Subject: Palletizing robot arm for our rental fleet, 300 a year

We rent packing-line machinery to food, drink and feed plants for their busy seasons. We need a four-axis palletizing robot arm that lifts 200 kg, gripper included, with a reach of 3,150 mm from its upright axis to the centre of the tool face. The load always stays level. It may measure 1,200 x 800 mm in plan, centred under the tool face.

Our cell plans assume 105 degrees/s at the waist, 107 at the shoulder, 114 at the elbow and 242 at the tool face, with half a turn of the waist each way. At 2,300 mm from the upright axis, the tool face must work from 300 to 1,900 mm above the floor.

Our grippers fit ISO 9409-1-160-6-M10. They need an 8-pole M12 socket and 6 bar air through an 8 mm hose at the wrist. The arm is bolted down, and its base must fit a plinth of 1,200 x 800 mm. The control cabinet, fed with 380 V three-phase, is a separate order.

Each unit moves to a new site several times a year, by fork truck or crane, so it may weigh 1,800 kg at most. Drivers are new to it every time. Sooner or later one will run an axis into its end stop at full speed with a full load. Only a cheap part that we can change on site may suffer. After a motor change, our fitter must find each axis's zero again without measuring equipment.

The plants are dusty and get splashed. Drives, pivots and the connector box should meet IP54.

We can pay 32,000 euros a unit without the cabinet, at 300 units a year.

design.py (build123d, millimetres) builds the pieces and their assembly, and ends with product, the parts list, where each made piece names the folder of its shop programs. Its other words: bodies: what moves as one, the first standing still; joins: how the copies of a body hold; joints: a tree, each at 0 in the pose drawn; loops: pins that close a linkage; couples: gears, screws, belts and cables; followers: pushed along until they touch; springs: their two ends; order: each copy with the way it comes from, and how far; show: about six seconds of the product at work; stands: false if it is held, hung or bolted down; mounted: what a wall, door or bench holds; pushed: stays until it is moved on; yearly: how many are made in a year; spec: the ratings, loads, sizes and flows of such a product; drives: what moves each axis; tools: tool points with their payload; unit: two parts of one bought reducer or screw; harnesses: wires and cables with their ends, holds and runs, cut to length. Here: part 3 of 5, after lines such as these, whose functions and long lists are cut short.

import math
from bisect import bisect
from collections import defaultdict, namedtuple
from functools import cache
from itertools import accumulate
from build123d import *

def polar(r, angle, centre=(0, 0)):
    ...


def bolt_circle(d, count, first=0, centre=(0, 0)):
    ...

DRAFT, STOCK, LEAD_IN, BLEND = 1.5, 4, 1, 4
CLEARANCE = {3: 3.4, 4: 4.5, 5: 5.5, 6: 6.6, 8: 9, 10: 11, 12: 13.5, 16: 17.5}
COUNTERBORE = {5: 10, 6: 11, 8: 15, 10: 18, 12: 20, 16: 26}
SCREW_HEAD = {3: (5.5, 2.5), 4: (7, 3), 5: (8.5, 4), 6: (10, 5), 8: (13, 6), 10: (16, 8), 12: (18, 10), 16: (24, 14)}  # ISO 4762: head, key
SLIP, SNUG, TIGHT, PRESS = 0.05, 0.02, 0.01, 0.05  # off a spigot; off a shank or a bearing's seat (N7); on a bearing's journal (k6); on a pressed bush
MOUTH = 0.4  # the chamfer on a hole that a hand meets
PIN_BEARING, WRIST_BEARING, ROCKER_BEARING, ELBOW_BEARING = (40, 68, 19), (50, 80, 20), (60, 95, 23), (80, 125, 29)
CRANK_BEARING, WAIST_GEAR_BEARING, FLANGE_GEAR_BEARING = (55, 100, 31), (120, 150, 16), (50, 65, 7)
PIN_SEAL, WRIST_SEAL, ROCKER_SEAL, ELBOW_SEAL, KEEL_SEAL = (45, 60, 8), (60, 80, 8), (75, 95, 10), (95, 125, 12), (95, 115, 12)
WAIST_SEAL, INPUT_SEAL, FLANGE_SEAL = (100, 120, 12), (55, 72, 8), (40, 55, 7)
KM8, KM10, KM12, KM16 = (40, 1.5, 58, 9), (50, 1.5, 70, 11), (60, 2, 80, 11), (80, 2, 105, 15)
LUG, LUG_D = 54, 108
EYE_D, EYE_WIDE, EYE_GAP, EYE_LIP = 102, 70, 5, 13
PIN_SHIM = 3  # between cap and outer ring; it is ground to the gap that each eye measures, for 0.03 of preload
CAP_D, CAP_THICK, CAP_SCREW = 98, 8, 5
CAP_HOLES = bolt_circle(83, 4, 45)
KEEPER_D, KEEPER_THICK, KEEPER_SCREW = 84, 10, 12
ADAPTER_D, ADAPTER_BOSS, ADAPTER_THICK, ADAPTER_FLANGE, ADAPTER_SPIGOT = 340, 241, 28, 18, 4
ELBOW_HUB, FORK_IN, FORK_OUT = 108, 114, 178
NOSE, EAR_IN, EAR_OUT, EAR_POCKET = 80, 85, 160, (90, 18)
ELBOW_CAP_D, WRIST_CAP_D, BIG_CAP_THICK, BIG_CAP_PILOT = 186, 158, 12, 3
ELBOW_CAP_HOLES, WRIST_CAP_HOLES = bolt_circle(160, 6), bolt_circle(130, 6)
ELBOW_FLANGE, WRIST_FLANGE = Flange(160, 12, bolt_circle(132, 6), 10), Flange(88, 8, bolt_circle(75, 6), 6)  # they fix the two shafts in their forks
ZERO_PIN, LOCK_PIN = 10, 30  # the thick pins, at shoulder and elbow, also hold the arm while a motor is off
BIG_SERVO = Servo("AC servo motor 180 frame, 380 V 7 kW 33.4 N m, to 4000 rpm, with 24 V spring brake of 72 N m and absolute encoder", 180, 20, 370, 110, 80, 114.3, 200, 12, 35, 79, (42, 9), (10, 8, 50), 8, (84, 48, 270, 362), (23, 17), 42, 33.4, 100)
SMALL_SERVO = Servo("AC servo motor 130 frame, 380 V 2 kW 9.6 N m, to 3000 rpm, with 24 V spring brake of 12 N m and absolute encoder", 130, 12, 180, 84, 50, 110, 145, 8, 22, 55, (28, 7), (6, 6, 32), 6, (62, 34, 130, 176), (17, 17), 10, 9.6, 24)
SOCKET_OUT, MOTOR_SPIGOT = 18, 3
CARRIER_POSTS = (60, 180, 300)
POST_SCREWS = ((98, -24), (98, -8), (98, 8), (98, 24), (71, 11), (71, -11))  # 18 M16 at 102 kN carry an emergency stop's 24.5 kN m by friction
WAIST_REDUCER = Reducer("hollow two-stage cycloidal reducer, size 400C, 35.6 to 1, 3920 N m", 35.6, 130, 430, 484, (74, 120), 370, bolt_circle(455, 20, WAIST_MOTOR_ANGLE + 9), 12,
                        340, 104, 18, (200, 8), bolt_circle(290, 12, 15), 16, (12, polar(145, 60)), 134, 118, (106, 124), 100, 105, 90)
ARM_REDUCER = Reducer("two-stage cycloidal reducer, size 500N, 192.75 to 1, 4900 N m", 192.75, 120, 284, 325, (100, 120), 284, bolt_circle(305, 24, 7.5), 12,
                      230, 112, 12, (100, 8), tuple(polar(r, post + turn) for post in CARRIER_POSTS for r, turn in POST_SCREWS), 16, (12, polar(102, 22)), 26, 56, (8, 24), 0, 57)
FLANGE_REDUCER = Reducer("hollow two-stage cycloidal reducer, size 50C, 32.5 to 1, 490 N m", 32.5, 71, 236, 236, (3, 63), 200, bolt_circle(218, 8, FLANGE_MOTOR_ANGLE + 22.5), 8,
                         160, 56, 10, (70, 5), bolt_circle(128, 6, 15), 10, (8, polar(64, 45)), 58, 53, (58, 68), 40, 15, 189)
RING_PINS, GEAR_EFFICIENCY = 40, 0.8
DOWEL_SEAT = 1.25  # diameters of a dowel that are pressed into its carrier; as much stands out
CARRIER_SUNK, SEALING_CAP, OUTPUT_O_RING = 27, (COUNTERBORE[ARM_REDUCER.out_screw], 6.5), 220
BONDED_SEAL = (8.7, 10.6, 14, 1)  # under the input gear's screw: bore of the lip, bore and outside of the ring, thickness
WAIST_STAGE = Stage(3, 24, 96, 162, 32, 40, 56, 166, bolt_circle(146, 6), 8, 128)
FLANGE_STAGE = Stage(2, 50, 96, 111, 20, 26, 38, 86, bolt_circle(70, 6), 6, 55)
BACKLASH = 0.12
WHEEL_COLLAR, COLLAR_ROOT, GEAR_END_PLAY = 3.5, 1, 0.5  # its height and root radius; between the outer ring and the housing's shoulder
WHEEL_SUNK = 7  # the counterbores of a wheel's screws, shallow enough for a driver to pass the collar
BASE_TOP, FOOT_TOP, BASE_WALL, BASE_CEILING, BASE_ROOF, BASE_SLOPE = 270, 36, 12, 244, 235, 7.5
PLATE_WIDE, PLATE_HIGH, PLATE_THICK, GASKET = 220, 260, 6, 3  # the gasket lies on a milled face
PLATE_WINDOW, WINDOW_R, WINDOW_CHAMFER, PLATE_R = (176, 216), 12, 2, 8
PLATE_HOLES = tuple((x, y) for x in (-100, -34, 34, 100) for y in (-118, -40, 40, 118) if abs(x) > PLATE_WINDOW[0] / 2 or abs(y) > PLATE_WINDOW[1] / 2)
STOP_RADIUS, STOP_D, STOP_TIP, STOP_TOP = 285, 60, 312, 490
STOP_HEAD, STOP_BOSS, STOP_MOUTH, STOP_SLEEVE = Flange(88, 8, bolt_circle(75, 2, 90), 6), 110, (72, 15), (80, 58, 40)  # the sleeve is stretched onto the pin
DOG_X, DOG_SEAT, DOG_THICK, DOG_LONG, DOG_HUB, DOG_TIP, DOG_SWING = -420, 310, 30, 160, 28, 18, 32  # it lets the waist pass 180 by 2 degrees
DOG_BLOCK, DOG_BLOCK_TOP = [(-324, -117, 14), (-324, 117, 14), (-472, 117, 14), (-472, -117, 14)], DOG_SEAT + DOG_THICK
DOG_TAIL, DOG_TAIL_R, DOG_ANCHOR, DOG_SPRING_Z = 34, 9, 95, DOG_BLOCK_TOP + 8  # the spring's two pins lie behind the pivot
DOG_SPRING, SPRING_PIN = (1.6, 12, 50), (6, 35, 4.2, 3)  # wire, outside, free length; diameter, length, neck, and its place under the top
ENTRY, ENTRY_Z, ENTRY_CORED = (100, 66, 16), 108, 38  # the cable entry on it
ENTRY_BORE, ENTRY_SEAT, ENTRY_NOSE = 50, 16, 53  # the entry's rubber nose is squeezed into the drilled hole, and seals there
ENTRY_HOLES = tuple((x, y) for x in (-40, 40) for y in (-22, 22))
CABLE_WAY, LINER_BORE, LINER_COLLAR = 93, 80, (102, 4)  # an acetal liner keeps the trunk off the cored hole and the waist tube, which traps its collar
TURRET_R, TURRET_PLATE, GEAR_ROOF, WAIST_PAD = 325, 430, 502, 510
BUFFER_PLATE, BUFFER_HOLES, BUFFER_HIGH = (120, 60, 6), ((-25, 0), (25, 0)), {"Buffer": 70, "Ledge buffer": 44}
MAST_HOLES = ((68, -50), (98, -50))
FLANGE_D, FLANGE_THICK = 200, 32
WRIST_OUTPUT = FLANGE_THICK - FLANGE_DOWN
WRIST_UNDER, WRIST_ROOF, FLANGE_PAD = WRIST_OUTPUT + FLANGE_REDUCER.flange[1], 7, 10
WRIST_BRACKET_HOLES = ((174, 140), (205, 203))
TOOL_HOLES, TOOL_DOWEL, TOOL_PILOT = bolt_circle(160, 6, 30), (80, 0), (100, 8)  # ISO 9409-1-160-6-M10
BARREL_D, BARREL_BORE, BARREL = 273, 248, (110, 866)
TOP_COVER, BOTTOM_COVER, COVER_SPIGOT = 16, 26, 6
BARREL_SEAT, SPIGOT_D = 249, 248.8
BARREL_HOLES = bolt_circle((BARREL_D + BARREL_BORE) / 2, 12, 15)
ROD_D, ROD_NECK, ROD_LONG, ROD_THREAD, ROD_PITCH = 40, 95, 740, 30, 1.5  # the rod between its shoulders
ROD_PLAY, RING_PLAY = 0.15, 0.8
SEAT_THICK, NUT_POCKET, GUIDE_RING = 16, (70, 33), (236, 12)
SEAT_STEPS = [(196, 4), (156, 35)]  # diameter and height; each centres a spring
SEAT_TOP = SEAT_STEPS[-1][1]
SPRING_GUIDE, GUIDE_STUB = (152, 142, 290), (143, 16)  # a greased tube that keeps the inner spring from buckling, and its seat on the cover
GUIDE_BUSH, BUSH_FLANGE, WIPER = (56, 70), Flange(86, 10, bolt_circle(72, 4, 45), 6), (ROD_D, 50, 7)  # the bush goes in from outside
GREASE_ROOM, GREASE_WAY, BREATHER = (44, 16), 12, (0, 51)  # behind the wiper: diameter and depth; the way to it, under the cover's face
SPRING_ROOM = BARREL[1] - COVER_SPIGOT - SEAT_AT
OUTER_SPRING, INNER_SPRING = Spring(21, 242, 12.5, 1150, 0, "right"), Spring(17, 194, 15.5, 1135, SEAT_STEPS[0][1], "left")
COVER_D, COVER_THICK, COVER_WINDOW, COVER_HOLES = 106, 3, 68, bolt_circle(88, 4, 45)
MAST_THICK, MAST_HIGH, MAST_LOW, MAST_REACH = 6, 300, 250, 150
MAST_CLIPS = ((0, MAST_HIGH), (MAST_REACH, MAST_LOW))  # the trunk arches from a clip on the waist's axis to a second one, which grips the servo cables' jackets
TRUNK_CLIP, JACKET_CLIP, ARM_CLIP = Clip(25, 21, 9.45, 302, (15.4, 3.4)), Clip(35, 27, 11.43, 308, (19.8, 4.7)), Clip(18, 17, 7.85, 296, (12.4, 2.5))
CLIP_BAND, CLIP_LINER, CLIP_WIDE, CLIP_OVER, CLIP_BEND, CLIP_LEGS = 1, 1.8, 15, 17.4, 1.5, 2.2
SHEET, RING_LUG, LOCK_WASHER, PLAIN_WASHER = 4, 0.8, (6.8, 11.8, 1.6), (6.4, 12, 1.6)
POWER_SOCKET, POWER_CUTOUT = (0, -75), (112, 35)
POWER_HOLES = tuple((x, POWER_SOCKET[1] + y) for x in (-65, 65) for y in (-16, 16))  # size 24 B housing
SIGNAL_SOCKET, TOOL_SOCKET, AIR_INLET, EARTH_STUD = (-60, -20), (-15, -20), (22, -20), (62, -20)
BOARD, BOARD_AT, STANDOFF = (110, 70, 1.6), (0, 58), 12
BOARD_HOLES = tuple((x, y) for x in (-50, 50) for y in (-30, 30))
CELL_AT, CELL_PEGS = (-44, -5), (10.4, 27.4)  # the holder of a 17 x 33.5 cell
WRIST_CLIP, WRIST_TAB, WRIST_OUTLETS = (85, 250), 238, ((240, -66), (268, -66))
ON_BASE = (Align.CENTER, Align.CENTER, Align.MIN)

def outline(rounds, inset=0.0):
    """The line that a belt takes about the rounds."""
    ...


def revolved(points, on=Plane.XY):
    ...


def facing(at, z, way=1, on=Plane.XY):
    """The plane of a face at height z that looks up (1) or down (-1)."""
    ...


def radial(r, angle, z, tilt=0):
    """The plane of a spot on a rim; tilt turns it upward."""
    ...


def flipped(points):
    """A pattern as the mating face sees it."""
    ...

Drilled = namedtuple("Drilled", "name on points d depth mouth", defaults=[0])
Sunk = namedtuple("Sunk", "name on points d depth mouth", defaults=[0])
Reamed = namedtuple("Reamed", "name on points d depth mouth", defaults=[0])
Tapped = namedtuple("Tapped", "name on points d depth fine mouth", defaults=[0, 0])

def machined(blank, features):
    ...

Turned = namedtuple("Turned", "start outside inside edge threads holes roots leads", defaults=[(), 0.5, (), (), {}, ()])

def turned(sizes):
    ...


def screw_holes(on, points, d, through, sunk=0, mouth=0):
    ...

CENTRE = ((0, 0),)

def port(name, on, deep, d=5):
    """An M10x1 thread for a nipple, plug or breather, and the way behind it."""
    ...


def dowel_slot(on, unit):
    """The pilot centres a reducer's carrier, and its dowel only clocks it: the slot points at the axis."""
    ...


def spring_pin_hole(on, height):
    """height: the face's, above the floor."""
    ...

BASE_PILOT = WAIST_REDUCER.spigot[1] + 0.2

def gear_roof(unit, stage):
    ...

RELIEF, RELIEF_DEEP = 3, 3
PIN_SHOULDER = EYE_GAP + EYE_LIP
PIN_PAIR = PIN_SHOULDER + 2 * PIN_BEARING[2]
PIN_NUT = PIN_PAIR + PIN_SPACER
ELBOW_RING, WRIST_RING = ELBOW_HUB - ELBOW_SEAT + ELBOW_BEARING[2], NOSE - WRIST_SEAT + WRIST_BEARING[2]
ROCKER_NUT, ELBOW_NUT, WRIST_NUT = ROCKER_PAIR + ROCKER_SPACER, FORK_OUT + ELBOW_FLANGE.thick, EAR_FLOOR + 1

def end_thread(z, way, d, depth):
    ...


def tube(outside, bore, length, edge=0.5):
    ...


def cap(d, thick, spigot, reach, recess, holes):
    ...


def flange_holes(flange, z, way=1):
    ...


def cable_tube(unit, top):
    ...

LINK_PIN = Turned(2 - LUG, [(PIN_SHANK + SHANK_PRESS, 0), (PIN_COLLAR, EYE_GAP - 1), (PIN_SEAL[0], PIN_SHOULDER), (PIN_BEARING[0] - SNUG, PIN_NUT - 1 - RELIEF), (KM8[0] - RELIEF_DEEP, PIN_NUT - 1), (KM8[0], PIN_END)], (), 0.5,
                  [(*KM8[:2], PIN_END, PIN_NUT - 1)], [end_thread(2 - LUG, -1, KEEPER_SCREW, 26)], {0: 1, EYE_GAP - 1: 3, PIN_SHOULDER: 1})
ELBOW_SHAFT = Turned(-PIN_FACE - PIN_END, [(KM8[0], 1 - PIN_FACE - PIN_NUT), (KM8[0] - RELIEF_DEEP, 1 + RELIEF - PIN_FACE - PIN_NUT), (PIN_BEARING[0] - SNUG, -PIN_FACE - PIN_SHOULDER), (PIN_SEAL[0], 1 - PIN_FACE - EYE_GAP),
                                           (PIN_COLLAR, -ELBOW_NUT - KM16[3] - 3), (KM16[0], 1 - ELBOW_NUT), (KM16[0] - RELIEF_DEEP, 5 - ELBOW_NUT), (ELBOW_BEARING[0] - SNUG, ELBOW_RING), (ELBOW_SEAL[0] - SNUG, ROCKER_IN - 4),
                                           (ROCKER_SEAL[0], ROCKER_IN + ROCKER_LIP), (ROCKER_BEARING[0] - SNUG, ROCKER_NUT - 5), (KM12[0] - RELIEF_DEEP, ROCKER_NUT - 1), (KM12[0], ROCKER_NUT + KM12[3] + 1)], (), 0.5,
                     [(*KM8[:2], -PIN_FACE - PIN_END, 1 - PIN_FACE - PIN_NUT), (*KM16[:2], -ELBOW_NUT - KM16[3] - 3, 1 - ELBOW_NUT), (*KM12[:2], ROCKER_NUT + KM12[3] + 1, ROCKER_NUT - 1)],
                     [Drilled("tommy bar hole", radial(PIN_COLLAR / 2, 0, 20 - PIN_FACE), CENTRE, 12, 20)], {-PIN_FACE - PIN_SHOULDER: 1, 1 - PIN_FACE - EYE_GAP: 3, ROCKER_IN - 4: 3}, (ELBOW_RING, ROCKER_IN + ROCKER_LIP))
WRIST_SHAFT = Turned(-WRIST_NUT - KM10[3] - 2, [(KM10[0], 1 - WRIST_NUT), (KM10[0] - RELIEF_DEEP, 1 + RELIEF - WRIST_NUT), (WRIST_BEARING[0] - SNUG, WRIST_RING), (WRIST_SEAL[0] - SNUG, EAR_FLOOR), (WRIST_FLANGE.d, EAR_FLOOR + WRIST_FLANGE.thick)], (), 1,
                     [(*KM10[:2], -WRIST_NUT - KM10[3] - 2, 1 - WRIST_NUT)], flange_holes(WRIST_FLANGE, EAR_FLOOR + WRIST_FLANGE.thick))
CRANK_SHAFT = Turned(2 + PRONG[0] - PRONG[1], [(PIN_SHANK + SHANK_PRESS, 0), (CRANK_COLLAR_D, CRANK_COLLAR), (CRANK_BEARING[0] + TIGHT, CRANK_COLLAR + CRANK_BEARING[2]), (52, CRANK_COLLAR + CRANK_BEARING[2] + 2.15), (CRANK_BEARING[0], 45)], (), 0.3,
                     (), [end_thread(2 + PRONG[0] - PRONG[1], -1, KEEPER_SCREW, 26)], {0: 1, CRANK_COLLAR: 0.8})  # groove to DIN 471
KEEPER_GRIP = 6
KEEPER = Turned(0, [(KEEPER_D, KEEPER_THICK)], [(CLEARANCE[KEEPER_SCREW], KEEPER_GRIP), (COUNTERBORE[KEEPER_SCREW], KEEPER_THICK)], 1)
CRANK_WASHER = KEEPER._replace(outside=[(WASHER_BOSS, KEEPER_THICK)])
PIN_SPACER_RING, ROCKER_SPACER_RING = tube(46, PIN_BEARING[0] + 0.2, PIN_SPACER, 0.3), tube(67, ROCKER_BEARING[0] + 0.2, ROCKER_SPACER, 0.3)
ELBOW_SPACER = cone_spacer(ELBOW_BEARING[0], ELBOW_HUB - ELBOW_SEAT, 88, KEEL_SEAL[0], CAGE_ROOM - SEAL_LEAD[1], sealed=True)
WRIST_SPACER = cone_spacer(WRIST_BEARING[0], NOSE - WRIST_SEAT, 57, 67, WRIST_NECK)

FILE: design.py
ELBOW_SLEEVE = Turned(-ELBOW_FLANGE.thick, [(ELBOW_FLANGE.d, 0), (ELBOW_SEAL[0] - SNUG, FORK_OUT - ELBOW_RING)], [(ELBOW_BEARING[0], FORK_OUT - ELBOW_RING)], 1, (), flange_holes(ELBOW_FLANGE, -ELBOW_FLANGE.thick, -1),
                      leads=(FORK_OUT - ELBOW_RING,))
WRIST_SLEEVE = tube(WRIST_SEAL[0] - SNUG, WRIST_BEARING[0], WRIST_NUT - WRIST_RING, 1)
PIVOT_CAP = cap(CAP_D, CAP_THICK, PIN_BEARING[1], EYE_GAP + EYE_WIDE - PIN_PAIR - PIN_SHIM, KM8[2] + 2, CAP_HOLES)
PIVOT_SHIM = tube(PIN_BEARING[1] - 0.2, KM8[2] + 2, PIN_SHIM, 0.3)
ELBOW_CAP = cap(ELBOW_CAP_D, BIG_CAP_THICK, ROCKER_BEARING[1], BIG_CAP_PILOT, KM12[2] + 5, ELBOW_CAP_HOLES)
WRIST_CAP = cap(WRIST_CAP_D, BIG_CAP_THICK, EAR_POCKET[0], BIG_CAP_PILOT, 0, WRIST_CAP_HOLES)
WAIST_TUBE, FLANGE_TUBE = cable_tube(WAIST_REDUCER, GEAR_ROOF - 1 - BASE_TOP), cable_tube(FLANGE_REDUCER, WRIST_ROOF - WRIST_OUTPUT)
LINER_D, LINER_TOP = WAIST_TUBE.inside[0][0] - 0.4, GEAR_ROOF + 4 - BASE_TOP
WAIST_LINER = Turned(BASE_ROOF - BASE_TOP, [(LINER_D, -BASE_PILOT - LINER_COLLAR[1]), (LINER_COLLAR[0], -BASE_PILOT), (LINER_D, LINER_TOP)], [(LINER_BORE, LINER_TOP)], 1.5)
TOOL_FACE, TOOL_SUNK = facing((0, 0), 0, -1), 11
TOOL_FLANGE = Turned(0, [(FLANGE_D, FLANGE_THICK)], [TOOL_PILOT, (FLANGE_REDUCER.tube - 10, FLANGE_THICK - FLANGE_REDUCER.spigot[1] - 0.2), (FLANGE_REDUCER.spigot[0], FLANGE_THICK)], 1, (),
                     [*screw_holes(TOOL_FACE, flipped(FLANGE_REDUCER.out_holes), FLANGE_REDUCER.out_screw, FLANGE_THICK, TOOL_SUNK, MOUTH), Tapped("tool screws", TOOL_FACE, TOOL_HOLES, 10, 18, mouth=MOUTH),
                      Reamed("tool dowel", TOOL_FACE, (TOOL_DOWEL,), 10, 12, MOUTH), dowel_slot(facing((0, 0), FLANGE_THICK), FLANGE_REDUCER),
                      Reamed("zeroing hole", radial(FLANGE_D / 2, 180, FLANGE_THICK / 2), CENTRE, ZERO_PIN, 12)])
STOP_PIN = Turned(STOP_TIP - STOP_TOP, [(STOP_D - SLIP, 0), (STOP_HEAD.d, STOP_HEAD.thick)], (), 1, (), flange_holes(STOP_HEAD, STOP_HEAD.thick))
END_WASHER = 5
WAIST_WASHER, FLANGE_WASHER = (tube(servo.shaft + 10, CLEARANCE[servo.end_screw], END_WASHER) for servo in (BIG_SERVO, SMALL_SERVO))
BALANCER_BARREL = Turned(BARREL[0], [(BARREL_D, BARREL[1])], [(BARREL_SEAT, BARREL[0] + COVER_SPIGOT + 1), (BARREL_BORE, BARREL[1] - COVER_SPIGOT - 1), (BARREL_SEAT, BARREL[1])], 1, (),
                         [Tapped("cover screws", facing((0, 0), z, way), BARREL_HOLES, 6, 17) for z, way in zip(BARREL, (-1, 1))])
GUIDE_FOOT = -COVER_SPIGOT - INNER_SPRING.step
COVER_NIPPLE, COVER_VENT = radial(BARREL_D / 2, 0, BOTTOM_COVER - GREASE_WAY), facing(BREATHER, BOTTOM_COVER)
BALANCER_COVER = Turned(GUIDE_FOOT - GUIDE_STUB[1], [(GUIDE_STUB[0] + 2 * PRESS, GUIDE_FOOT), (SEAT_STEPS[0][0], -COVER_SPIGOT), (SPIGOT_D, 0), (BARREL_D, BOTTOM_COVER)], [(GUIDE_BUSH[0], BOTTOM_COVER)], 1, (),
                        [*screw_holes(facing((0, 0), BOTTOM_COVER), BARREL_HOLES, 6, BOTTOM_COVER), *port("breather", COVER_VENT, BOTTOM_COVER - GUIDE_FOOT + GUIDE_STUB[1] + 1),
                         *port("grease", COVER_NIPPLE, (BARREL_D - GUIDE_BUSH[0]) / 2 + 1, 9), Tapped("bush screws", facing((0, 0), BOTTOM_COVER), BUSH_FLANGE.holes, BUSH_FLANGE.screw, 12)])
GUIDE_TUBE = Turned(0, [SPRING_GUIDE[::2]], [(GUIDE_STUB[0], GUIDE_STUB[1] + 1), SPRING_GUIDE[1:]], 1.5)
SPRING_SEAT = Turned(-SEAT_THICK, [(BARREL_BORE - 4, -GUIDE_RING[1]), (GUIDE_RING[0] + 2 * PRESS, 0), *SEAT_STEPS], [(NUT_POCKET[0], NUT_POCKET[1] - SEAT_THICK), (ROD_THREAD, SEAT_TOP)], 1, (),
                     [Drilled("air holes", facing((0, 0), SEAT_TOP), bolt_circle(110, 6), 8, SEAT_THICK + SEAT_TOP + 1)])
SEAT_RING = tube(BARREL_BORE - RING_PLAY, GUIDE_RING[0], GUIDE_RING[1] - 0.2, 1)
ROD_BUSH = Turned(-BUSH_FLANGE.thick, [(BUSH_FLANGE.d, 0), (GUIDE_BUSH[0] - SNUG, GREASE_WAY - 2), (GUIDE_BUSH[0] - RELIEF_DEEP, GREASE_WAY + 2), (GUIDE_BUSH[0] - SNUG, GUIDE_BUSH[1])],
                  [(WIPER[1], WIPER[2] - BUSH_FLANGE.thick), GREASE_ROOM, (ROD_D, GUIDE_BUSH[1])], 0.5, (),
                  [*flange_holes(BUSH_FLANGE, -BUSH_FLANGE.thick, -1), Drilled("grease hole", radial(GUIDE_BUSH[0] / 2, 0, GREASE_WAY), CENTRE, 3, 8)])
ROD_NUT = NUT_POCKET[1] - SEAT_THICK - SEAT_TOP

ROD_END = ROD_NUT - ROD_THREAD - 3
BALANCER_ROD = Turned(ROD_END, [(ROD_THREAD, ROD_NUT + 1), (ROD_THREAD - RELIEF_DEEP, ROD_NUT + 1 + RELIEF), (ROD_THREAD - SLIP, 0), (ROD_D - ROD_PLAY, ROD_LONG), (ROD_THREAD - RELIEF_DEEP, ROD_LONG + RELIEF), (ROD_THREAD, ROD_LONG + 32)], (), 1,
                      [(ROD_THREAD, ROD_PITCH, ROD_END, ROD_NUT + 1), (ROD_THREAD, ROD_PITCH, ROD_LONG + 32, ROD_LONG + RELIEF)])


@cache
def make_link_pin():
    return turned(LINK_PIN)


@cache
def make_elbow_shaft():
    return turned(ELBOW_SHAFT)


@cache
def make_wrist_shaft():
    return turned(WRIST_SHAFT)


@cache
def make_crank_shaft():
    return turned(CRANK_SHAFT)


@cache
def make_keeper():
    return turned(KEEPER)


@cache
def make_crank_washer():
    return turned(CRANK_WASHER)


@cache
def make_pin_spacer():
    return turned(PIN_SPACER_RING)


@cache
def make_rocker_spacer():
    return turned(ROCKER_SPACER_RING)


@cache
def make_elbow_sleeve():
    return turned(ELBOW_SLEEVE)


@cache
def make_wrist_sleeve():
    return turned(WRIST_SLEEVE)


@cache
def make_pivot_cap():
    return turned(PIVOT_CAP)


@cache
def make_pivot_shim():
    return turned(PIVOT_SHIM)


@cache
def make_elbow_cap():
    return turned(ELBOW_CAP)


@cache
def make_wrist_cap():
    return turned(WRIST_CAP)


@cache
def make_waist_tube():
    return turned(WAIST_TUBE)


@cache
def make_waist_liner():
    return turned(WAIST_LINER)


@cache
def make_flange_tube():
    return turned(FLANGE_TUBE)


@cache
def make_tool_flange():
    return turned(TOOL_FLANGE)


@cache
def make_stop_pin():
    return turned(STOP_PIN)


@cache
def make_elbow_spacer():
    return turned(ELBOW_SPACER)


@cache
def make_wrist_spacer():
    return turned(WRIST_SPACER)


@cache
def make_waist_end_washer():
    return turned(WAIST_WASHER)


@cache
def make_flange_end_washer():
    return turned(FLANGE_WASHER)


@cache
def make_balancer_barrel():
    return turned(BALANCER_BARREL)


@cache
def make_balancer_cover():
    return turned(BALANCER_COVER)


@cache
def make_spring_seat():
    return turned(SPRING_SEAT)


@cache
def make_guide_ring():
    return turned(SEAT_RING)


@cache
def make_guide_bush():
    return turned(ROD_BUSH)


@cache
def make_spring_guide():
    return turned(GUIDE_TUBE)


@cache
def make_balancer_rod():
    return turned(BALANCER_ROD)


def coil_room(spring):
    """The tube that a spring's coils fill, as fitted."""
    return tube(spring.outer, spring.outer - 2 * spring.wire, SPRING_ROOM - 2 * spring.step, 0)


@cache
def make_outer_spring():
    return turned(coil_room(OUTER_SPRING))


@cache
def make_inner_spring():
    return turned(coil_room(INNER_SPRING))


# ======== Gears ========


def toothed(module, teeth):
    """An involute wheel's face, with a tooth on x."""
    pitch_r, pressure = module * teeth / 2, math.radians(20)
    base_r, root_r, tip_r = pitch_r * math.cos(pressure), pitch_r - 1.25 * module, pitch_r + module + 0.2

    def half_tooth(r):
        roll = math.acos(min(1, base_r / r))
        return math.degrees((math.pi * module / 2 - BACKLASH) / (2 * pitch_r) + math.tan(pressure) - pressure - math.tan(roll) + roll)

    radii, edges = (max(base_r, root_r), pitch_r, tip_r), []
    for k in range(teeth):
        at = 360 * k / teeth
        for way in (-1, 1):
            edges.append(Edge.make_three_point_arc(*(polar(r, at + way * half_tooth(r)) for r in radii)))
            if base_r > root_r:
                edges.append(Edge.make_line(*(polar(r, at + way * half_tooth(r)) for r in (root_r, base_r))))
        edges.append(Edge.make_line(polar(tip_r, at - half_tooth(tip_r)), polar(tip_r, at + half_tooth(tip_r))))
        edges.append(Edge.make_line(polar(root_r, at + half_tooth(root_r)), polar(root_r, at + 360 / teeth - half_tooth(root_r))))
    return Face(Wire.combine(edges)[0])


def pinion_blank(stage, servo):
    start = -servo.length - 1
    return Turned(start, [(stage.module * (stage.pinion + 2), start + stage.pinion_wide), (stage.hub, -servo.collar[1])], [(servo.shaft, -servo.collar[1])])


def wheel_blank(stage, bearing):
    top = stage.wheel_wide + WHEEL_COLLAR
    return Turned(0, [(stage.module * (stage.wheel + 2), stage.wheel_wide), (stage.collar_d, top)], [(bearing[0], top)], 0.4, roots={stage.wheel_wide: COLLAR_ROOT},
                  holes=screw_holes(facing((0, 0), stage.wheel_wide), stage.holes, stage.screw, stage.wheel_wide, WHEEL_SUNK))


def keyway_top(servo):
    return servo.shaft / 2 + {10: 3.3, 6: 2.8}[servo.key[0]]  # DIN 6885


def gear(blank, module, teeth, servo=None):
    with BuildPart() as wheel:
        add(turned(blank))
        extrude(toothed(module, teeth), amount=100, both=True, mode=Mode.INTERSECT)
        if servo:
            Box(keyway_top(servo), servo.key[0], 200, align=(Align.MIN, Align.CENTER, Align.CENTER), mode=Mode.SUBTRACT)
    return wheel.part


@cache
def make_waist_pinion():
    return gear(pinion_blank(WAIST_STAGE, BIG_SERVO), WAIST_STAGE.module, WAIST_STAGE.pinion, BIG_SERVO)


@cache
def make_flange_pinion():
    return gear(pinion_blank(FLANGE_STAGE, SMALL_SERVO), FLANGE_STAGE.module, FLANGE_STAGE.pinion, SMALL_SERVO)


@cache
def make_waist_wheel():
    return gear(wheel_blank(WAIST_STAGE, WAIST_GEAR_BEARING), WAIST_STAGE.module, WAIST_STAGE.wheel)


@cache
def make_flange_wheel():
    return gear(wheel_blank(FLANGE_STAGE, FLANGE_GEAR_BEARING), FLANGE_STAGE.module, FLANGE_STAGE.wheel)


# ======== Milled and sheet pieces ========

DOG_OUTLINE, DOG_BORE = [(0, 0, DOG_HUB), (DOG_LONG, 0, DOG_TIP), (0, 0, DOG_HUB), (-DOG_TAIL, 0, DOG_TAIL_R)], 20
DOG_HOLES = [Reamed("pivot", facing((0, 0), DOG_THICK), CENTRE, DOG_BORE, DOG_THICK + 1.5), spring_pin_hole(facing((-DOG_TAIL, 0), DOG_THICK), DOG_BLOCK_TOP)]
BEND_R, BEND_RELIEF = 4, 18
MAST_FACE = -TRUNK_CLIP.d / 2 - CLIP_LINER - CLIP_BAND  # the mast's own x points to the robot's left, its y to the rear
MAST_FOOT, MAST_SIDES, MAST_FORK, MAST_HEAD, MAST_R = 47, (-110, -56), 175, 16, 8  # the foot stands clear of the waist tube's rim
MAST_FOOT_HOLES = tuple((y, -x) for x, y in MAST_HOLES)
MAST_SCREWS = tuple((-x - way * size.screw, high) for (x, high), size, way in zip(MAST_CLIPS, (TRUNK_CLIP, JACKET_CLIP), (1, -1)))
MAST_OUTLINE = [(MAST_SIDES[1], MAST_FORK), (10, MAST_HIGH - MAST_HEAD), (10, MAST_HIGH + MAST_HEAD), (MAST_SIDES[1], MAST_HIGH + MAST_HEAD),
                (-10 - MAST_REACH, MAST_LOW + MAST_HEAD), (-10 - MAST_REACH, MAST_LOW - MAST_HEAD), (MAST_SIDES[0], MAST_FORK)]
MAST_THREADS = Tapped("clip screws", Plane.YZ.offset(MAST_FACE), MAST_SCREWS, 6, MAST_THICK + 2)
WRIST_BRACKET = (60, (126, 284), 224, 38)  # rear edge, sides, where the tab starts, its height
WRIST_BRACKET_Z = WRIST_UNDER + STOCK - SHEET
PLATE_BORES = [(SIGNAL_SOCKET, 25.3), (TOOL_SOCKET, 16.3), (AIR_INLET, 16.3), *((at, CLEARANCE[6]) for at in PLATE_HOLES)]
STANDOFF_HOLES = tuple((x + BOARD_AT[0], y + BOARD_AT[1]) for x, y in BOARD_HOLES)
PLATE_THREADS = [Tapped(name, facing((0, 0), PLATE_THICK), points, d, PLATE_THICK + 2) for name, points, d in (("socket screws", POWER_HOLES, 4), ("standoffs", STANDOFF_HOLES, 3), ("earth screw", (EARTH_STUD,), 6))]
WRIST_BRACKET_OUTLETS = Drilled("outlets", Plane.YZ.offset(WRIST_TAB), tuple((y, z - WRIST_BRACKET_Z) for y, z in WRIST_OUTLETS), 16.25, SHEET + 1)
WRIST_CLIP_HOLE = (WRIST_CLIP[0], WRIST_CLIP[1] - ARM_CLIP.screw)


@cache
def make_stop_dog():
    with BuildPart() as dog:
        with BuildSketch():
            add(Face(outline(DOG_OUTLINE)))
        extrude(amount=DOG_THICK)
    return machined(dog.part, DOG_HOLES)


@cache
def make_arm_cover():
    with BuildPart() as cover:
        Cylinder(COVER_D / 2, COVER_THICK, align=ON_BASE)
        with Locations(*COVER_HOLES):
            Hole(CLEARANCE[CAP_SCREW] / 2)
    return cover.part


def connector_blank():
    with BuildPart() as plate:
        with BuildSketch():
            RectangleRounded(PLATE_WIDE, PLATE_HIGH, PLATE_R)
            with Locations(POWER_SOCKET):
                RectangleRounded(*POWER_CUTOUT, 2, mode=Mode.SUBTRACT)
            for at, d in PLATE_BORES:
                with Locations(at):
                    Circle(d / 2, mode=Mode.SUBTRACT)
        extrude(amount=PLATE_THICK)
    return plate.part


@cache
def make_connector_plate():
    return machined(connector_blank(), PLATE_THREADS)


@cache
def make_plate_gasket():
    with BuildPart() as gasket:
        with BuildSketch():
            RectangleRounded(PLATE_WIDE, PLATE_HIGH, PLATE_R)
            RectangleRounded(*PLATE_WINDOW, WINDOW_R, mode=Mode.SUBTRACT)
            with Locations(*PLATE_HOLES):
                Circle(CLEARANCE[6] / 2, mode=Mode.SUBTRACT)
        extrude(amount=GASKET)
    return gasket.part


def bent_angle(corner, run, rise, sides, thick=SHEET, radius=BEND_R):
    """A sheet with one square bend: a leg along x from the corner, and one upright."""
    way = math.copysign(1, run)
    with BuildPart() as angle:
        with BuildSketch(Plane.XZ.offset(-sides[1])) as side:
            Polygon(*[(corner, 0), (corner + run, 0), (corner + run, thick), (corner + way * thick, thick), (corner + way * thick, rise), (corner, rise)][::int(way)], align=None)
            fillet(side.vertices().sort_by_distance((corner + way * thick, thick, 0))[0], radius)
            fillet(side.vertices().sort_by_distance((corner, 0, 0))[0], radius + thick)
        extrude(amount=sides[1] - sides[0])
    return angle.part


@cache
def make_cable_mast():
    with BuildPart() as mast:
        add(bent_angle(MAST_FACE, -MAST_FOOT, MAST_LOW, MAST_SIDES, MAST_THICK, MAST_THICK))
        with Locations(*MAST_FOOT_HOLES):
            Hole(CLEARANCE[6] / 2)
        with BuildSketch(MAST_THREADS.on) as head:
            Polygon(*MAST_OUTLINE, align=None)
            fillet(head.vertices().sort_by(Axis.Y)[2:], MAST_R)
        extrude(amount=-MAST_THICK)
    return machined(mast.part, [MAST_THREADS])


@cache
def make_wrist_bracket():
    rear, (near, far), tab, high = WRIST_BRACKET
    with BuildPart() as bracket:
        add(bent_angle(WRIST_TAB, rear - WRIST_TAB, high, (tab, far)))
        with Locations((rear, near)):
            Box(WRIST_TAB - BEND_RELIEF - rear, tab - near, SHEET, align=Align.MIN)
        with Locations(*WRIST_BRACKET_HOLES, WRIST_CLIP_HOLE):
            Hole(CLEARANCE[6] / 2)
    return machined(bracket.part, [WRIST_BRACKET_OUTLETS])


@cache
def make_encoder_board():
    with BuildPart() as board:
        Box(*BOARD, align=ON_BASE)
        with Locations(*BOARD_HOLES, *(polar(peg, 0, CELL_AT) for peg in CELL_PEGS)):
            Hole(1.6)
    return board.part


# ======== Bought parts ========


def ring(bore, outside, z0, z1):
    return revolved([(bore / 2, z0), (outside / 2, z0), (outside / 2, z1), (bore / 2, z1)])


def hexagon(flats, z0, z1, turn=0):
    with BuildPart() as prism:
        with BuildSketch(Plane.XY.offset(z0)):
            RegularPolygon(flats / 2, 6, major_radius=False, rotation=turn)
        extrude(amount=z1 - z0)
    return prism.part


@cache
def make_screw(d, length):
    head, key = SCREW_HEAD[d]
    tip = min(0.6, 0.12 * d)
    return revolved([(0, -length), (d / 2 - tip, -length), (d / 2, tip - length), (d / 2, 0), (head / 2, 0), (head / 2, 0.9 * d), (head / 2 - 0.09 * d, d), (0, d)]) - hexagon(key, 0.45 * d, d)


@cache
def make_shoulder_screw():
    long, r = DOG_THICK + 0.3, (DOG_BORE - SLIP) / 2
    return revolved([(0, -22), (8, -22), (8, 0), (r, 0), (r, long), (15, long), (15, long + 14), (0, long + 14)]) - hexagon(10, long + 6, long + 14)


@cache
def make_spring_pin():
    d, long, neck, head = SPRING_PIN
    return turned(Turned(head - long, [(d, -1), (neck, 1), (d, head)], (), 0.3))


@cache
def make_dog_spring():
    """As fitted, from one pin's axis along z to the other's: the tube that its coils fill, and its two eyes."""
    (wire, outside, _), span = DOG_SPRING, DOG_ANCHOR - DOG_TAIL
    eye_at = (outside - SPRING_PIN[2]) / 2 - wire
    with BuildPart() as spring:
        add(ring(outside - 2 * wire, outside, eye_at + wire, span - eye_at - wire))
        with Locations(*(Location((0, 0, z), (0, 90, 0)) for z in (eye_at, span - eye_at))):
            Torus((outside - wire) / 2, wire / 2)
    return spring.part


@cache
def make_dowel(d, length):
    return turned(Turned(0, [(d, length)], (), d / 10))


@cache
def make_set_screw(d, length):
    return turned(Turned(-length, [(d, 0)])) - hexagon(d / 2, -d / 2, 0)


@cache
def make_stop_nut(d, flats, body, high):
    """A hexagon nut with a nylon insert in its collar."""
    return hexagon(flats, 0, body) + revolved([(0, body), (0.47 * flats, body), (0.4 * flats, high), (0, high)]) - ring(0, d, 0, high)


@cache
def make_plain_washer():
    return ring(*PLAIN_WASHER[:2], 0, PLAIN_WASHER[2])


@cache
def make_locknut(size):
    d, _, outside, wide = size
    with BuildPart() as nut:
        add(revolved([(d / 2, 0), (d / 2 + 0.28 * (outside - d), 0), (outside / 2, 0.13 * (outside - d)), (outside / 2, wide), (d / 2, wide)]))
        with PolarLocations(outside / 2, 4):
            Box(6, 6, 3 * wide, mode=Mode.SUBTRACT)
    return nut.part


@cache
def make_lock_washer():
    bore, outside, thick = LOCK_WASHER
    with BuildPart() as washer:
        add(ring(bore, outside, 0, thick))
        with Locations(Location((outside / 2, 0, thick / 2), (30, 0, 0))):
            Box(outside / 2, 0.4, 4 * thick, mode=Mode.SUBTRACT)
    return washer.part


@cache
def make_panel_nut(d, flats, high):
    return hexagon(flats, 0, high) - ring(0, d, 0, high)


@cache
def make_taper_cup(size):
    r, s, wide = size[0] / 2, (size[1] - size[0]) / 2, size[2]
    return revolved([(r + 0.59 * s, 0), (r + s - 1, 0), (r + s, 1), (r + s, 0.76 * wide), (r + 0.843 * s, 0.76 * wide)])


@cache
def make_taper_cone(size):
    r, s, wide = size[0] / 2, (size[1] - size[0]) / 2, size[2]
    return revolved([(r, 1), (r + 1, 0), (r + 0.28 * s, 0), (r + 0.28 * s, 0.12 * wide), (r + 0.63 * s - 0.04, 0.12 * wide), (r + 0.843 * s - 0.04, 0.76 * wide), (r + 0.52 * s, 0.82 * wide), (r + 0.52 * s, wide), (r + 1, wide), (r, wide - 1)])


def ball_race(size, seat, gap):
    middle, deep, wide = (size[0] + size[1]) / 4, (size[1] - size[0]) / 12, size[2]
    c = math.copysign(0.5, middle - seat / 2)
    return revolved([(seat / 2, 0.5), (seat / 2 + c, 0), (middle + gap, 0), (middle + gap, 0.25 * wide), (middle + deep + gap, 0.4 * wide), (middle + deep + gap, 0.6 * wide), (middle + gap, 0.75 * wide), (middle + gap, wide), (seat / 2 + c, wide), (seat / 2, wide - 0.5)])


@cache
def make_outer_race(size):
    return ball_race(size, size[1], 0.03)


@cache
def make_inner_race(size):
    return ball_race(size, size[0], -0.03)


@cache
def make_lip_seal(size):
    r, h, w = size[0] / 2, (size[1] - size[0]) / 2, size[2]
    shell = [(0.93, 0), (1, 0.1), (1, 0.9), (0.93, 1), (0.76, 1), (0.72, 0.28)]
    lip = [(0.3, 0.28), (0.3, 0.95), (0.23, 0.95), (0, 0.72), (0.205, 0.28), (0.22, 0)]
    return revolved([*((r + a * h, b * w) for a, b in shell), *((r + a * w, b * w) for a, b in lip)])


@cache
def make_sealing_cap():
    (d, high), wall = SEALING_CAP, 1.5
    return turned(Turned(-high, [(d, 0)], [(d - 2 * wall, -wall), (0, 0)]))


@cache
def make_bonded_seal_ring():
    _, bore, outside, thick = BONDED_SEAL
    return ring(bore, outside, 0, thick)


@cache
def make_bonded_seal_lip():
    (bore, outside, _, thick), proud = BONDED_SEAL, 0.15
    crest = (2 * bore + outside) / 6
    return revolved([(bore / 2, 0.3 * thick), (crest, -proud), (outside / 2, 0), (outside / 2, thick), (crest, thick + proud), (bore / 2, 0.7 * thick)])


O_RING_CORD, O_RING_GROOVE = 2, (2.8, 1.6)


@cache
def make_o_ring(bore):
    with BuildPart() as seal:
        Torus((bore + O_RING_CORD) / 2, O_RING_CORD / 2)
    return seal.part


def o_ring_groove(bore, z, way):
    return ring(bore - 0.4, bore - 0.4 + 2 * O_RING_GROOVE[0], z, z - way * O_RING_GROOVE[1])


@cache
def make_circlip():
    with BuildPart() as clip:
        add(ring(52, 64, 0, 2))
        with Locations((30, 0)):
            Box(20, 6, 6, mode=Mode.SUBTRACT)
    return clip.part


@cache
def make_grease_nipple():
    with BuildPart() as nipple:
        add(revolved([(1.25, -5.5), (4.4, -5.5), (5, -4.9), (5, 0), (3, 0), (3, 3), (2.45, 4.4), (2.45, 5.8), (3.25, 6.8), (3.25, 7.9), (1.6, 10.5), (1, 10.5), (1, 10), (0, 10), (0, 3), (1.25, 3)]))
        add(hexagon(11, 0, 3, 30))
        with Locations((0, 0, 9.6)):
            Sphere(0.9)  # the ball that closes it
    return nipple.part


@cache
def make_grease_plug():
    return revolved([(0, -8), (5, -8), (5, 0), (7, 0), (7, 3), (0, 3)]) - hexagon(5, -2, 3)


@cache
def make_breather():
    return revolved([(2, -7), (5, -7), (5, 0), (4.5, 4), (3.5, 9), (0, 9), (0, 4), (2, 4)]) + (hexagon(13, 0, 4) - ring(0, 4, 0, 4))


@cache
def make_buffer_plate():
    with BuildPart() as plate:
        Box(*BUFFER_PLATE, align=ON_BASE)
        fillet(plate.edges().filter_by(Axis.Z), 6)
        with Locations(*BUFFER_HOLES):
            Hole(CLEARANCE[8] / 2)
    return plate.part


@cache
def make_buffer_block(high):
    with BuildPart() as block:
        Box(*BUFFER_PLATE[:2], high, align=ON_BASE)
        fillet(block.edges() - block.edges().group_by(Axis.Z)[0], 6)
        with Locations(*BUFFER_HOLES):
            Hole(COUNTERBORE[8] / 2)
    return block.part


@cache
def make_stop_sleeve():
    return turned(tube(*STOP_SLEEVE, 1))


# ---- Servo motor: the flange's face lies on z = 0, the shaft points down, the terminal box to +x
def servo_sockets(servo):
    wide, high, start, _ = servo.box
    return [(servo.frame / 2 - 2 + high / 2, way * wide / 4, start - SOCKET_OUT) for way in (-1, 1)]


def servo_o_ring(servo):
    return round(servo.pilot) + 6


def servo_inside(servo):
    """Bore of the case; where the stator starts and ends; where the brake starts and ends."""
    return servo.frame - 30, servo.flange + 0.08 * servo.body, 0.7 * servo.body, 0.76 * servo.body, servo.body - 14


@cache
def make_servo_case(servo):
    side, (bore, *_), (wide, high, start, end) = servo.frame - 4, servo_inside(servo), servo.box
    with BuildPart() as case:
        with BuildSketch():
            RectangleRounded(servo.frame, servo.frame, servo.frame / 9)
            with Locations(*bolt_circle(servo.circle, 4, 45)):
                Circle(CLEARANCE[servo.screw] / 2, mode=Mode.SUBTRACT)
        extrude(amount=servo.flange)
        with BuildSketch(Plane.XY.offset(servo.flange)):
            Rectangle(side, side)
            Rectangle(servo.circle - 6, servo.circle - 6, rotation=45, mode=Mode.INTERSECT)
            with Locations(*bolt_circle(servo.circle, 4, 45)):
                Circle(servo.screw, mode=Mode.SUBTRACT)
        extrude(amount=servo.body - servo.flange)
        with BuildSketch(Plane.XY.offset(2 * servo.flange)):  # cooling flutes along the stator
            with PolarLocations(side / 2, 4), GridLocations(0, side / 9, 1, 4):
                Rectangle(5, side / 24)
        extrude(amount=start - 3 * servo.flange, mode=Mode.SUBTRACT)
        add(ring(0, servo.pilot - SNUG, -MOTOR_SPIGOT, 0))
        add(turned(Turned(servo.body - 6, [(servo.cap_d, servo.body + servo.cap)], (), 4)))
        with BuildSketch(Plane.XY.offset(start)):
            with Locations((side / 2 + high / 2 - 5, 0)):
                RectangleRounded(high + 10, wide, 4)
        extrude(amount=end - start)
        for (x, y, z), d in zip(servo_sockets(servo), servo.sockets):
            add(Pos(x, y) * ring(0, d, z, start))
        add([ring(0, bore, servo.flange + 2, servo.body - 14), ring(0, servo.cap_d - 8, servo.body, servo.body + servo.cap - 6)], mode=Mode.SUBTRACT)
        add([ring(0, servo.collar[0] + 0.1, -MOTOR_SPIGOT, servo.body), o_ring_groove(servo_o_ring(servo), 0, -1)], mode=Mode.SUBTRACT)
    return case.part


@cache
def make_servo_stator(servo):
    bore, start, end, *_ = servo_inside(servo)
    r, coil = bore / 2, 0.06 * servo.body
    return revolved([(0.6 * r, start), (0.66 * r, start), (0.66 * r, start - coil), (0.9 * r, start - coil), (0.9 * r, start), (r, start), (r, end - coil), (0.9 * r, end - coil), (0.9 * r, end), (0.66 * r, end), (0.66 * r, end - coil), (0.6 * r, end - coil)])


@cache
def make_servo_brake(servo):
    bore, _, _, start, end = servo_inside(servo)
    return ring(servo.collar[0] + 1, 0.85 * bore, start, end) - ring(0, 0.72 * bore, start + 4.7, start + 10.3)


@cache
def make_servo_encoder(servo):
    return ring(0, 56, servo.body, servo.body + 32) - ring(0, 10.2, servo.body, servo.body + 21)


def key_seat(servo):
    _, high, long = servo.key
    return Plane((keyway_top(servo) - 0.3 - high, 0, long / 2 + 5 - servo.length), x_dir=(0, 0, 1), z_dir=(1, 0, 0))


@cache
def make_key(servo, edge=0.05, tight=0.0):
    wide, high, long = servo.key
    with BuildPart() as key:
        with BuildSketch():
            SlotOverall(long, wide - tight)
        extrude(amount=high)
        if edge:
            chamfer(key.faces().filter_by(Plane.XY).edges(), edge * wide)
    return key.part


@cache
def make_servo_rotor(servo):
    bore, start, end, brake, _ = servo_inside(servo)
    collar = servo.collar[0]
    steps = [(servo.shaft - TIGHT, -servo.collar[1]), (collar, start), (0.6 * bore - 2, end - 0.06 * servo.body), (collar, brake + 5), (0.7 * bore, brake + 10), (collar, servo.body - 1), (10, servo.body + 20)]
    return turned(Turned(-servo.length, steps, holes=[end_thread(-servo.length, -1, servo.end_screw, 20)])) - key_seat(servo) * make_key(servo, 0, SNUG)


# ---- Cycloidal reducer: the output face lies on z = 0. Its discs are drawn just out of mesh
def reducer_inside(unit):
    """Where the discs lie, the pins' circle and radius, the throw, and the posts' circle and size."""
    r = unit.carrier_d / 2
    return (0.33 * unit.carrier, 0.65 * unit.carrier), r + 0.7 * unit.race, unit.race / 3, unit.race / 8, 0.8 * r, 0.24 * r


def reducer_posts(unit, room=0.0):
    *_, circle, size = reducer_inside(unit)
    with BuildSketch() as posts:
        for angle in CARRIER_POSTS:
            if unit.tube:
                SlotArc(Edge.make_three_point_arc(*(polar(circle, angle + turn) for turn in (-19, 0, 19))), size + 2 * room)
            else:
                add(Face(outline([(*polar(r, angle + turn), 11 + room) for r, turn in POST_SCREWS])))
    return posts.sketch


def reducer_drain(unit):
    """An upright reducer's drain lies between two pins, at the foot of the discs."""
    return radial(unit.body / 2 - 1, unit.drain, reducer_inside(unit)[0][0] + 3)


def reducer_o_ring(unit):
    return unit.pilot + 2 if unit.tube else unit.pilot - 16


@cache
def make_reducer_case(unit):
    (low, high), pins, pin_r, *_ = reducer_inside(unit)
    r, race, (under, over) = unit.carrier_d / 2, unit.carrier_d / 2 + unit.race, unit.flange
    top, body, pilot_r = min(race, unit.pilot / 2 - 10), (unit.body - SLIP) / 2, (unit.pilot - SLIP) / 2
    with BuildPart() as case:
        add(revolved([(r + 0.1, 3), (body, 3), (body, under), (unit.flange_d / 2, under), (unit.flange_d / 2, over), (pilot_r, over), (pilot_r, unit.length), (top, unit.length), (top, unit.carrier),
                      (race, unit.carrier), (race, high), (pins, high), (pins, low), (race, low), (race, 7), (r + 0.1, 7)]))
        with Locations((0, 0, low)), PolarLocations(pins, RING_PINS, 180 / RING_PINS):
            Cylinder(pin_r, high - low, align=ON_BASE)
        add(o_ring_groove(reducer_o_ring(unit), over, 1), mode=Mode.SUBTRACT)
    drain = [Sunk("plug seat", reducer_drain(unit).offset(1), CENTRE, 16, 1), *port("drain", reducer_drain(unit), body - pins)] * bool(unit.tube)
    return machined(case.part, drain + screw_holes(facing((0, 0), under, -1), flipped(unit.case_holes), unit.case_screw, over - under - 1, (unit.case_screw + 3) * bool(unit.tube)))


@cache
def make_reducer_bearing(unit):
    r, wide = unit.carrier_d / 2, reducer_inside(unit)[0][0] - 7
    return revolved([(r + 0.03, 0), (r + 0.4 * unit.race, 0), (r + 0.5 * unit.race, 0.2 * wide), (r + 0.7 * unit.race, 0), (r + unit.race, 0), (r + unit.race, wide), (r + 0.6 * unit.race, wide), (r + 0.5 * unit.race, 0.8 * wide), (r + 0.3 * unit.race, wide), (r + 0.03, wide)])


@cache
def make_reducer_carrier(unit):
    (low, high), *_ = reducer_inside(unit)
    out = facing((0, 0), 0, -1)
    with BuildPart() as carrier:
        add([ring(0, unit.carrier_d, 0, low), ring(0, unit.carrier_d, high, unit.carrier), ring(0, unit.spigot[0] - SNUG, -unit.spigot[1], 0)])
        extrude(Pos(0, 0, low) * reducer_posts(unit), amount=high - low, dir=(0, 0, 1))
        with PolarLocations(unit.cranks, 3):
            add(ring(0, 1.6 * unit.race + 0.1, min(unit.spur[0], low - 3), unit.carrier), mode=Mode.SUBTRACT)
        if unit.tube:
            add(revolved([(0, -10), (unit.tube / 2 + 4.5, -10), (unit.tube / 2 + 4.5, 4 - unit.spigot[1]), (unit.tube / 2 + 0.6, 4 - unit.spigot[1]), (unit.tube / 2, 4.6 - unit.spigot[1]), (unit.tube / 2, high), (unit.sun / 2 + 0.05, high), (unit.sun / 2 + 0.05, unit.carrier), (0, unit.carrier)]), mode=Mode.SUBTRACT)
            holes = [Sunk("output threads", out, flipped(unit.out_holes), unit.out_screw, 1.7 * unit.out_screw)]
        else:
            with PolarLocations(unit.cranks, 3):
                add(ring(0, 2 * unit.cranks - unit.sun + 2, unit.spur[0], unit.spur[1] + 1), mode=Mode.SUBTRACT)
            add([ring(0, INPUT_SEAL[0] + 3, unit.spur[0] - 1, unit.carrier), o_ring_groove(OUTPUT_O_RING, 0, -1)], mode=Mode.SUBTRACT)
            holes = screw_holes(facing((0, 0), unit.carrier), unit.out_holes, unit.out_screw, unit.carrier, CARRIER_SUNK)
    return machined(carrier.part, [*holes, Sunk("dowel", out, flipped(unit.dowel[1:]), unit.dowel[0], DOWEL_SEAT * unit.dowel[0])])

@cache
def make_reducer_disc(unit):
    (low, high), pins, pin_r, throw, *_ = reducer_inside(unit)
    lobes, mean = RING_PINS - 1, pins - pin_r - 2 * throw - 0.3
    with BuildPart() as disc:
        with BuildSketch():
            add(Face(Wire([Edge.make_three_point_arc(*(polar(mean + (-1) ** k * throw * (j == 1), 90 * (2 * k + j) / lobes, (throw, 0)) for j in range(3))) for k in range(2 * lobes)])))
            Circle(max(unit.tube, INPUT_SEAL[0] * (not unit.tube)) / 2 + 6, mode=Mode.SUBTRACT)
            add(reducer_posts(unit, 1), mode=Mode.SUBTRACT)
            with Locations(*bolt_circle(2 * unit.cranks, 3)):
                Circle(1.3 * unit.race, mode=Mode.SUBTRACT)
        extrude(amount=(high - low) / 2 - 1)
    return disc.part


@cache
def make_reducer_crank(unit):
    (low, high), *_ = reducer_inside(unit)
    return ring(0, 1.6 * unit.race, min(unit.spur[0], low - 3), max(unit.spur[1], unit.carrier)) + ring(0, 2.6 * unit.race, low, high) + ring(0, 2 * unit.cranks - unit.sun - 0.6, *unit.spur)


@cache
def make_input_gear():
    """Sits on a shoulder motor's shaft, in the motor's coordinates."""
    servo, down = BIG_SERVO, ARM_REDUCER.length + ADAPTER_THICK
    with BuildPart() as shaft:
        add(turned(Turned(ARM_REDUCER.spur[0] - down, [(ARM_REDUCER.sun, -servo.length - 21), (INPUT_SEAL[0], -servo.collar[1])], [(COUNTERBORE[8], -servo.length - 11), (CLEARANCE[8], -servo.length - 1), (servo.shaft, -servo.collar[1])])))
        with Locations((0, 0, -servo.length)):
            Box(keyway_top(servo), servo.key[0], 100, align=(Align.MIN, Align.CENTER, Align.MIN), mode=Mode.SUBTRACT)
    return shaft.part


@cache
def make_input_sleeve(unit, stage, bearing):
    top = unit.flange[1] + gear_roof(unit, stage) + bearing[2]
    return turned(Turned(reducer_inside(unit)[0][1] + 1, [(unit.sun, stage.wheel_z - 2 * stage.screw), (stage.sleeve_d, stage.wheel_z), (bearing[0] + TIGHT, top)], [(unit.tube + 4, top)],
                         holes=[Sunk("wheel threads", facing((0, 0), stage.wheel_z), stage.holes, stage.screw, 2 * stage.screw)]))


# ---- Harness fittings
def clip_centre(clip):
    return clip.d / 2 + CLIP_LINER + CLIP_BAND


@cache
def make_clip_band(clip):
    """The bundle runs along y above the origin; the screw is at +x."""
    r, bend, upper, end = clip_centre(clip) - CLIP_BAND / 2, CLIP_BEND + CLIP_BAND / 2, CLIP_LEGS - CLIP_BAND / 2, clip.screw + CLIP_WIDE / 2
    fall = math.degrees(math.asin((clip_centre(clip) - upper - bend) / (r + bend)))
    knee = polar(r + bend, fall)[0]
    with BuildPart() as band:
        with BuildLine(Plane.XZ) as path:
            Line((end, CLIP_BAND / 2), (0, CLIP_BAND / 2))
            CenterArc((0, clip_centre(clip)), r, -90, -270 - fall)
            CenterArc((knee, upper + bend), bend, 180 - fall, 90 + fall)
            Line((knee, upper), (end, upper))
        with BuildSketch(Plane(origin=(end, 0, CLIP_BAND / 2), x_dir=(0, 1, 0), z_dir=(-1, 0, 0))):
            Rectangle(CLIP_WIDE, CLIP_BAND)
        sweep(path=path.line)
        with Locations((clip.screw, 0)):
            Cylinder(3.2, 10, mode=Mode.SUBTRACT)
        fillet(band.edges().filter_by(Axis.Z).group_by(Axis.X)[-1], 0.4 * CLIP_WIDE)
    return band.part


@cache
def make_clip_liner(clip):
    with BuildPart() as liner:
        with BuildSketch(Plane.YZ) as channel:  # it grips the band's edges
            with Locations((0, (CLIP_BAND + CLIP_LINER - 0.8) / 2)):
                Rectangle(CLIP_OVER, CLIP_BAND + CLIP_LINER + 0.8)
            with Locations((0, CLIP_BAND / 2)):
                Rectangle(CLIP_WIDE + 0.1, CLIP_BAND + 0.1, mode=Mode.SUBTRACT)
            with Locations((0, -0.5)):
                Rectangle(CLIP_WIDE - 4, 1.2, mode=Mode.SUBTRACT)
        extrude(amount=clip.run)
        revolve(channel.sketch, axis=Axis((0, 0, clip_centre(clip)), (0, 1, 0)), revolution_arc=clip.arc)
        split(bisect_by=Plane.XY)  # the screw presses the lips flat on the face below
    return liner.part


@cache
def make_entry_frame():
    with BuildPart() as frame:
        Box(*ENTRY, align=ON_BASE)
        fillet(frame.edges().filter_by(Axis.Z), 10)
        Hole(ENTRY_BORE / 2)
        with Locations(*ENTRY_HOLES):
            Hole(CLEARANCE[6] / 2)
    return frame.part


@cache
def make_entry_insert():
    # It is slit, and grips the trunk where that is potted in its sleeve; the frame parts in two round it
    bore, body, nose = TRUNK_CLIP.d / 2, ENTRY_BORE / 2, ENTRY_NOSE / 2
    return revolved([(bore, -ENTRY_SEAT), (body - 1, -ENTRY_SEAT), (nose, 4 - ENTRY_SEAT), (nose, -2), (body, 0), (body, ENTRY[2]), (bore, ENTRY[2])])


SOCKET_IN = 20


@cache
def make_power_socket():
    with BuildPart() as socket:
        with BuildSketch():
            RectangleRounded(140, 43, 4)
            with Locations(*((x, y - POWER_SOCKET[1]) for x, y in POWER_HOLES)):
                Circle(CLEARANCE[4] / 2, mode=Mode.SUBTRACT)
        extrude(amount=4)
        Box(120, 43, 28, align=ON_BASE)
        with Locations((0, 0, 14)):
            Box(112, 35, 20, align=ON_BASE, mode=Mode.SUBTRACT)
        with Locations((0, 0, -SOCKET_IN)):
            Box(108, 34, SOCKET_IN, align=ON_BASE)
    return socket.part


@cache
def make_bulkhead(d, bore):
    """A round socket or air coupling that a nut holds in a panel."""
    return ring(0, d, -SOCKET_IN + 4, 16) + hexagon(d + 3, 0, 4) - ring(0, bore, 6, 16)


@cache
def make_air_coupling():
    return make_bulkhead(16, 8) - ring(0, 6, -SOCKET_IN, 10)


@cache
def make_standoff():
    with BuildPart() as standoff:
        add(turned(Turned(0, [(6.49, STANDOFF)], (), 0.44)))
        add(hexagon(5.5, 0, STANDOFF, 30), mode=Mode.INTERSECT)
        add(ring(0, 3, STANDOFF - 6, STANDOFF), mode=Mode.SUBTRACT)
        add(revolved([(0, -6), (1.2, -6), (1.5, -5.7), (1.5, -0.75), (1.175, -0.75), (1.175, 0), (0, 0)]))
    return standoff.part


# ======== Where each copy sits, and the order of assembly ========

PLACES, BODIES, JOINS, GROUPS = defaultdict(list), defaultdict(list, base=[]), [], []
UP, DOWN, LEFT, RIGHT = (0, 0, 1), (0, 0, -1), (0, 1, 0), (0, -1, 0)
OVER = Rot(180, 0, 0)


def sideways(at, angle=0, right=0):
    """A link's place: its x at that angle in the side view, its z to the robot's right."""
    return Pos(at[0], -right, at[1]) * Rot(90, 0, 0) * Rot(0, 0, angle)


def lift(z):
    return Pos(0, 0, z)


def spot(place, point=(0, 0, 0)):
    return [round(v, 3) for v in (place * Pos(point)).position]


def heading(place, way=UP):
    return [round(v, 6) for v in (place * Pos(way)).position - place.position]


def fit(piece, body, *places):
    first = len(PLACES[piece])
    PLACES[piece] += places
    copies = [f"{piece}-{first + k + 1}" for k in range(len(places))]
    if body:  # a spring belongs to none
        BODIES[body] += copies
    return copies


def put(copies, way=None, travel=150):
    return [{"put": copies, **({"from": way, "travel": travel} if way else {})}]


def group(name, steps):
    GROUPS.append({"group": name, "steps": steps})
    return ["@" + name]


def pressed(copies, into):
    JOINS.extend([copy, into, "press"] for copy in copies)
    return copies


def screws(d, length, body, face, points=CENTRE, room=40):
    return put(fit(f"Screw M{d}x{length}", body, *(face * Pos(point) for point in points)), heading(face), length + room)


def bearing(name, place, outer, inner):
    """Both rings; outer and inner are (body, the copy that the ring is pressed into or onto). An inner ring with no copy slides on, and a nut clamps it."""
    rings = pressed(fit(f"{name} outer ring", outer[0], place), outer[1]) + fit(f"{name} inner ring", inner[0], place)
    for shaft in inner[1:]:
        pressed(rings[1:], shaft)
    return rings


def o_ring(name, body, face):
    return put(fit(name, body, face * lift(O_RING_CORD / 2 - O_RING_GROOVE[1])), heading(face))


def grease_ports(body, face, points):
    return put(fit("Grease nipple", body, face * Pos(points[0])) + fit("Grease plug", body, face * Pos(points[1])), heading(face), 40)


def keeper(body, back, piece="Keeper"):
    return put(fit(piece, body, back), heading(back), 60) + screws(KEEPER_SCREW, 30, body, back * lift(KEEPER_GRIP))


def link_pin(body, lug, face):
    return put(pressed(fit("Link pin", body, face), lug), heading(face)) + keeper(body, face * lift(-LUG) * OVER)


def filled_eye(eye_place, outer, pin):
    """On the bench an eye gets its seal and two bearings, face to face and packed with grease."""
    face, way = eye_place * lift(-EYE_WIDE / 2 - EYE_GAP), heading(eye_place)
    return (put(pressed(fit("Pin seal", outer[0], face * lift(EYE_GAP + 1)), outer[1]), way)
            + put(bearing("Pin bearing", face * lift(PIN_SHOULDER), outer, [pin]), way) + put(bearing("Pin bearing", face * lift(PIN_PAIR) * OVER, outer, [pin]), way))


def closed_eye(eye_place, body, pin):
    """Closes an eye that has been slid onto its pin."""
    face, lid, way = eye_place * lift(-EYE_WIDE / 2 - EYE_GAP), eye_place * lift(EYE_WIDE / 2), heading(eye_place)
    return (put(fit("Pin spacer", pin, face * lift(PIN_PAIR)), way) + put(fit("Locknut KM8", pin, face * lift(PIN_NUT)), way)
            + put(fit("Pivot shim", body, face * lift(PIN_PAIR)), way) + put(fit("Pivot cap", body, lid), way) + screws(CAP_SCREW, 16, body, lid * lift(CAP_THICK - CAP_SCREW), CAP_HOLES))


def flange_screws(flange, length, body, face):
    return screws(flange.screw, length, body, face * lift(flange.thick), flange.holes)


def buffers(name, body, seats, way=None):
    steps = []
    for seat in seats:
        top = seat * lift(BUFFER_PLATE[2])
        unit = fit(f"{name} plate", body, seat) + fit(f"{name} block", body, top)
        JOINS.append([*unit, "glue"])  # its maker bonds them
        steps += put(unit, way or heading(seat)) + screws(8, 20, body, top, BUFFER_HOLES)
    return steps


def reducer(name, unit, case, carrier):
    """The parts of one reducer; case and carrier are (body, place)."""
    (low, high), *_ = reducer_inside(unit)
    return (fit(f"{name} case", *case) + fit(f"{name} main bearing", case[0], case[1] * lift(7), case[1] * lift(high + low - 7) * OVER) + fit(f"{name} carrier", *carrier)
            + fit(f"{name} disc", carrier[0], carrier[1] * lift(low + 0.5), carrier[1] * lift((low + high) / 2 + 0.5) * Rot(0, 0, 120))
            + fit(f"{name} eccentric", carrier[0], *(carrier[1] * Pos(at) for at in bolt_circle(2 * unit.cranks, 3))))


def carrier_dowel(unit, body, place, carrier):
    d, at = unit.dowel
    return put(pressed(fit(f"Dowel {d}", body, place * Pos(*at, -DOWEL_SEAT * d)), carrier), heading(place, DOWN))


def motor(name, servo, body, rotor, place, turn=0):
    """A motor on the bench, with its key."""
    shaft = place * Rot(0, 0, turn)
    unit = [copy for part in ("case", "stator", "brake", "encoder") for copy in fit(f"{name} {part}", body, place)] + fit(f"{name} rotor", rotor, shaft)
    return put(unit) + o_ring(f"{name} O-ring", body, place * OVER) + put(pressed(fit(f"{name} key", rotor, shaft * key_seat(servo).location), unit[-1]), heading(shaft, (1, 0, 0)), 40)
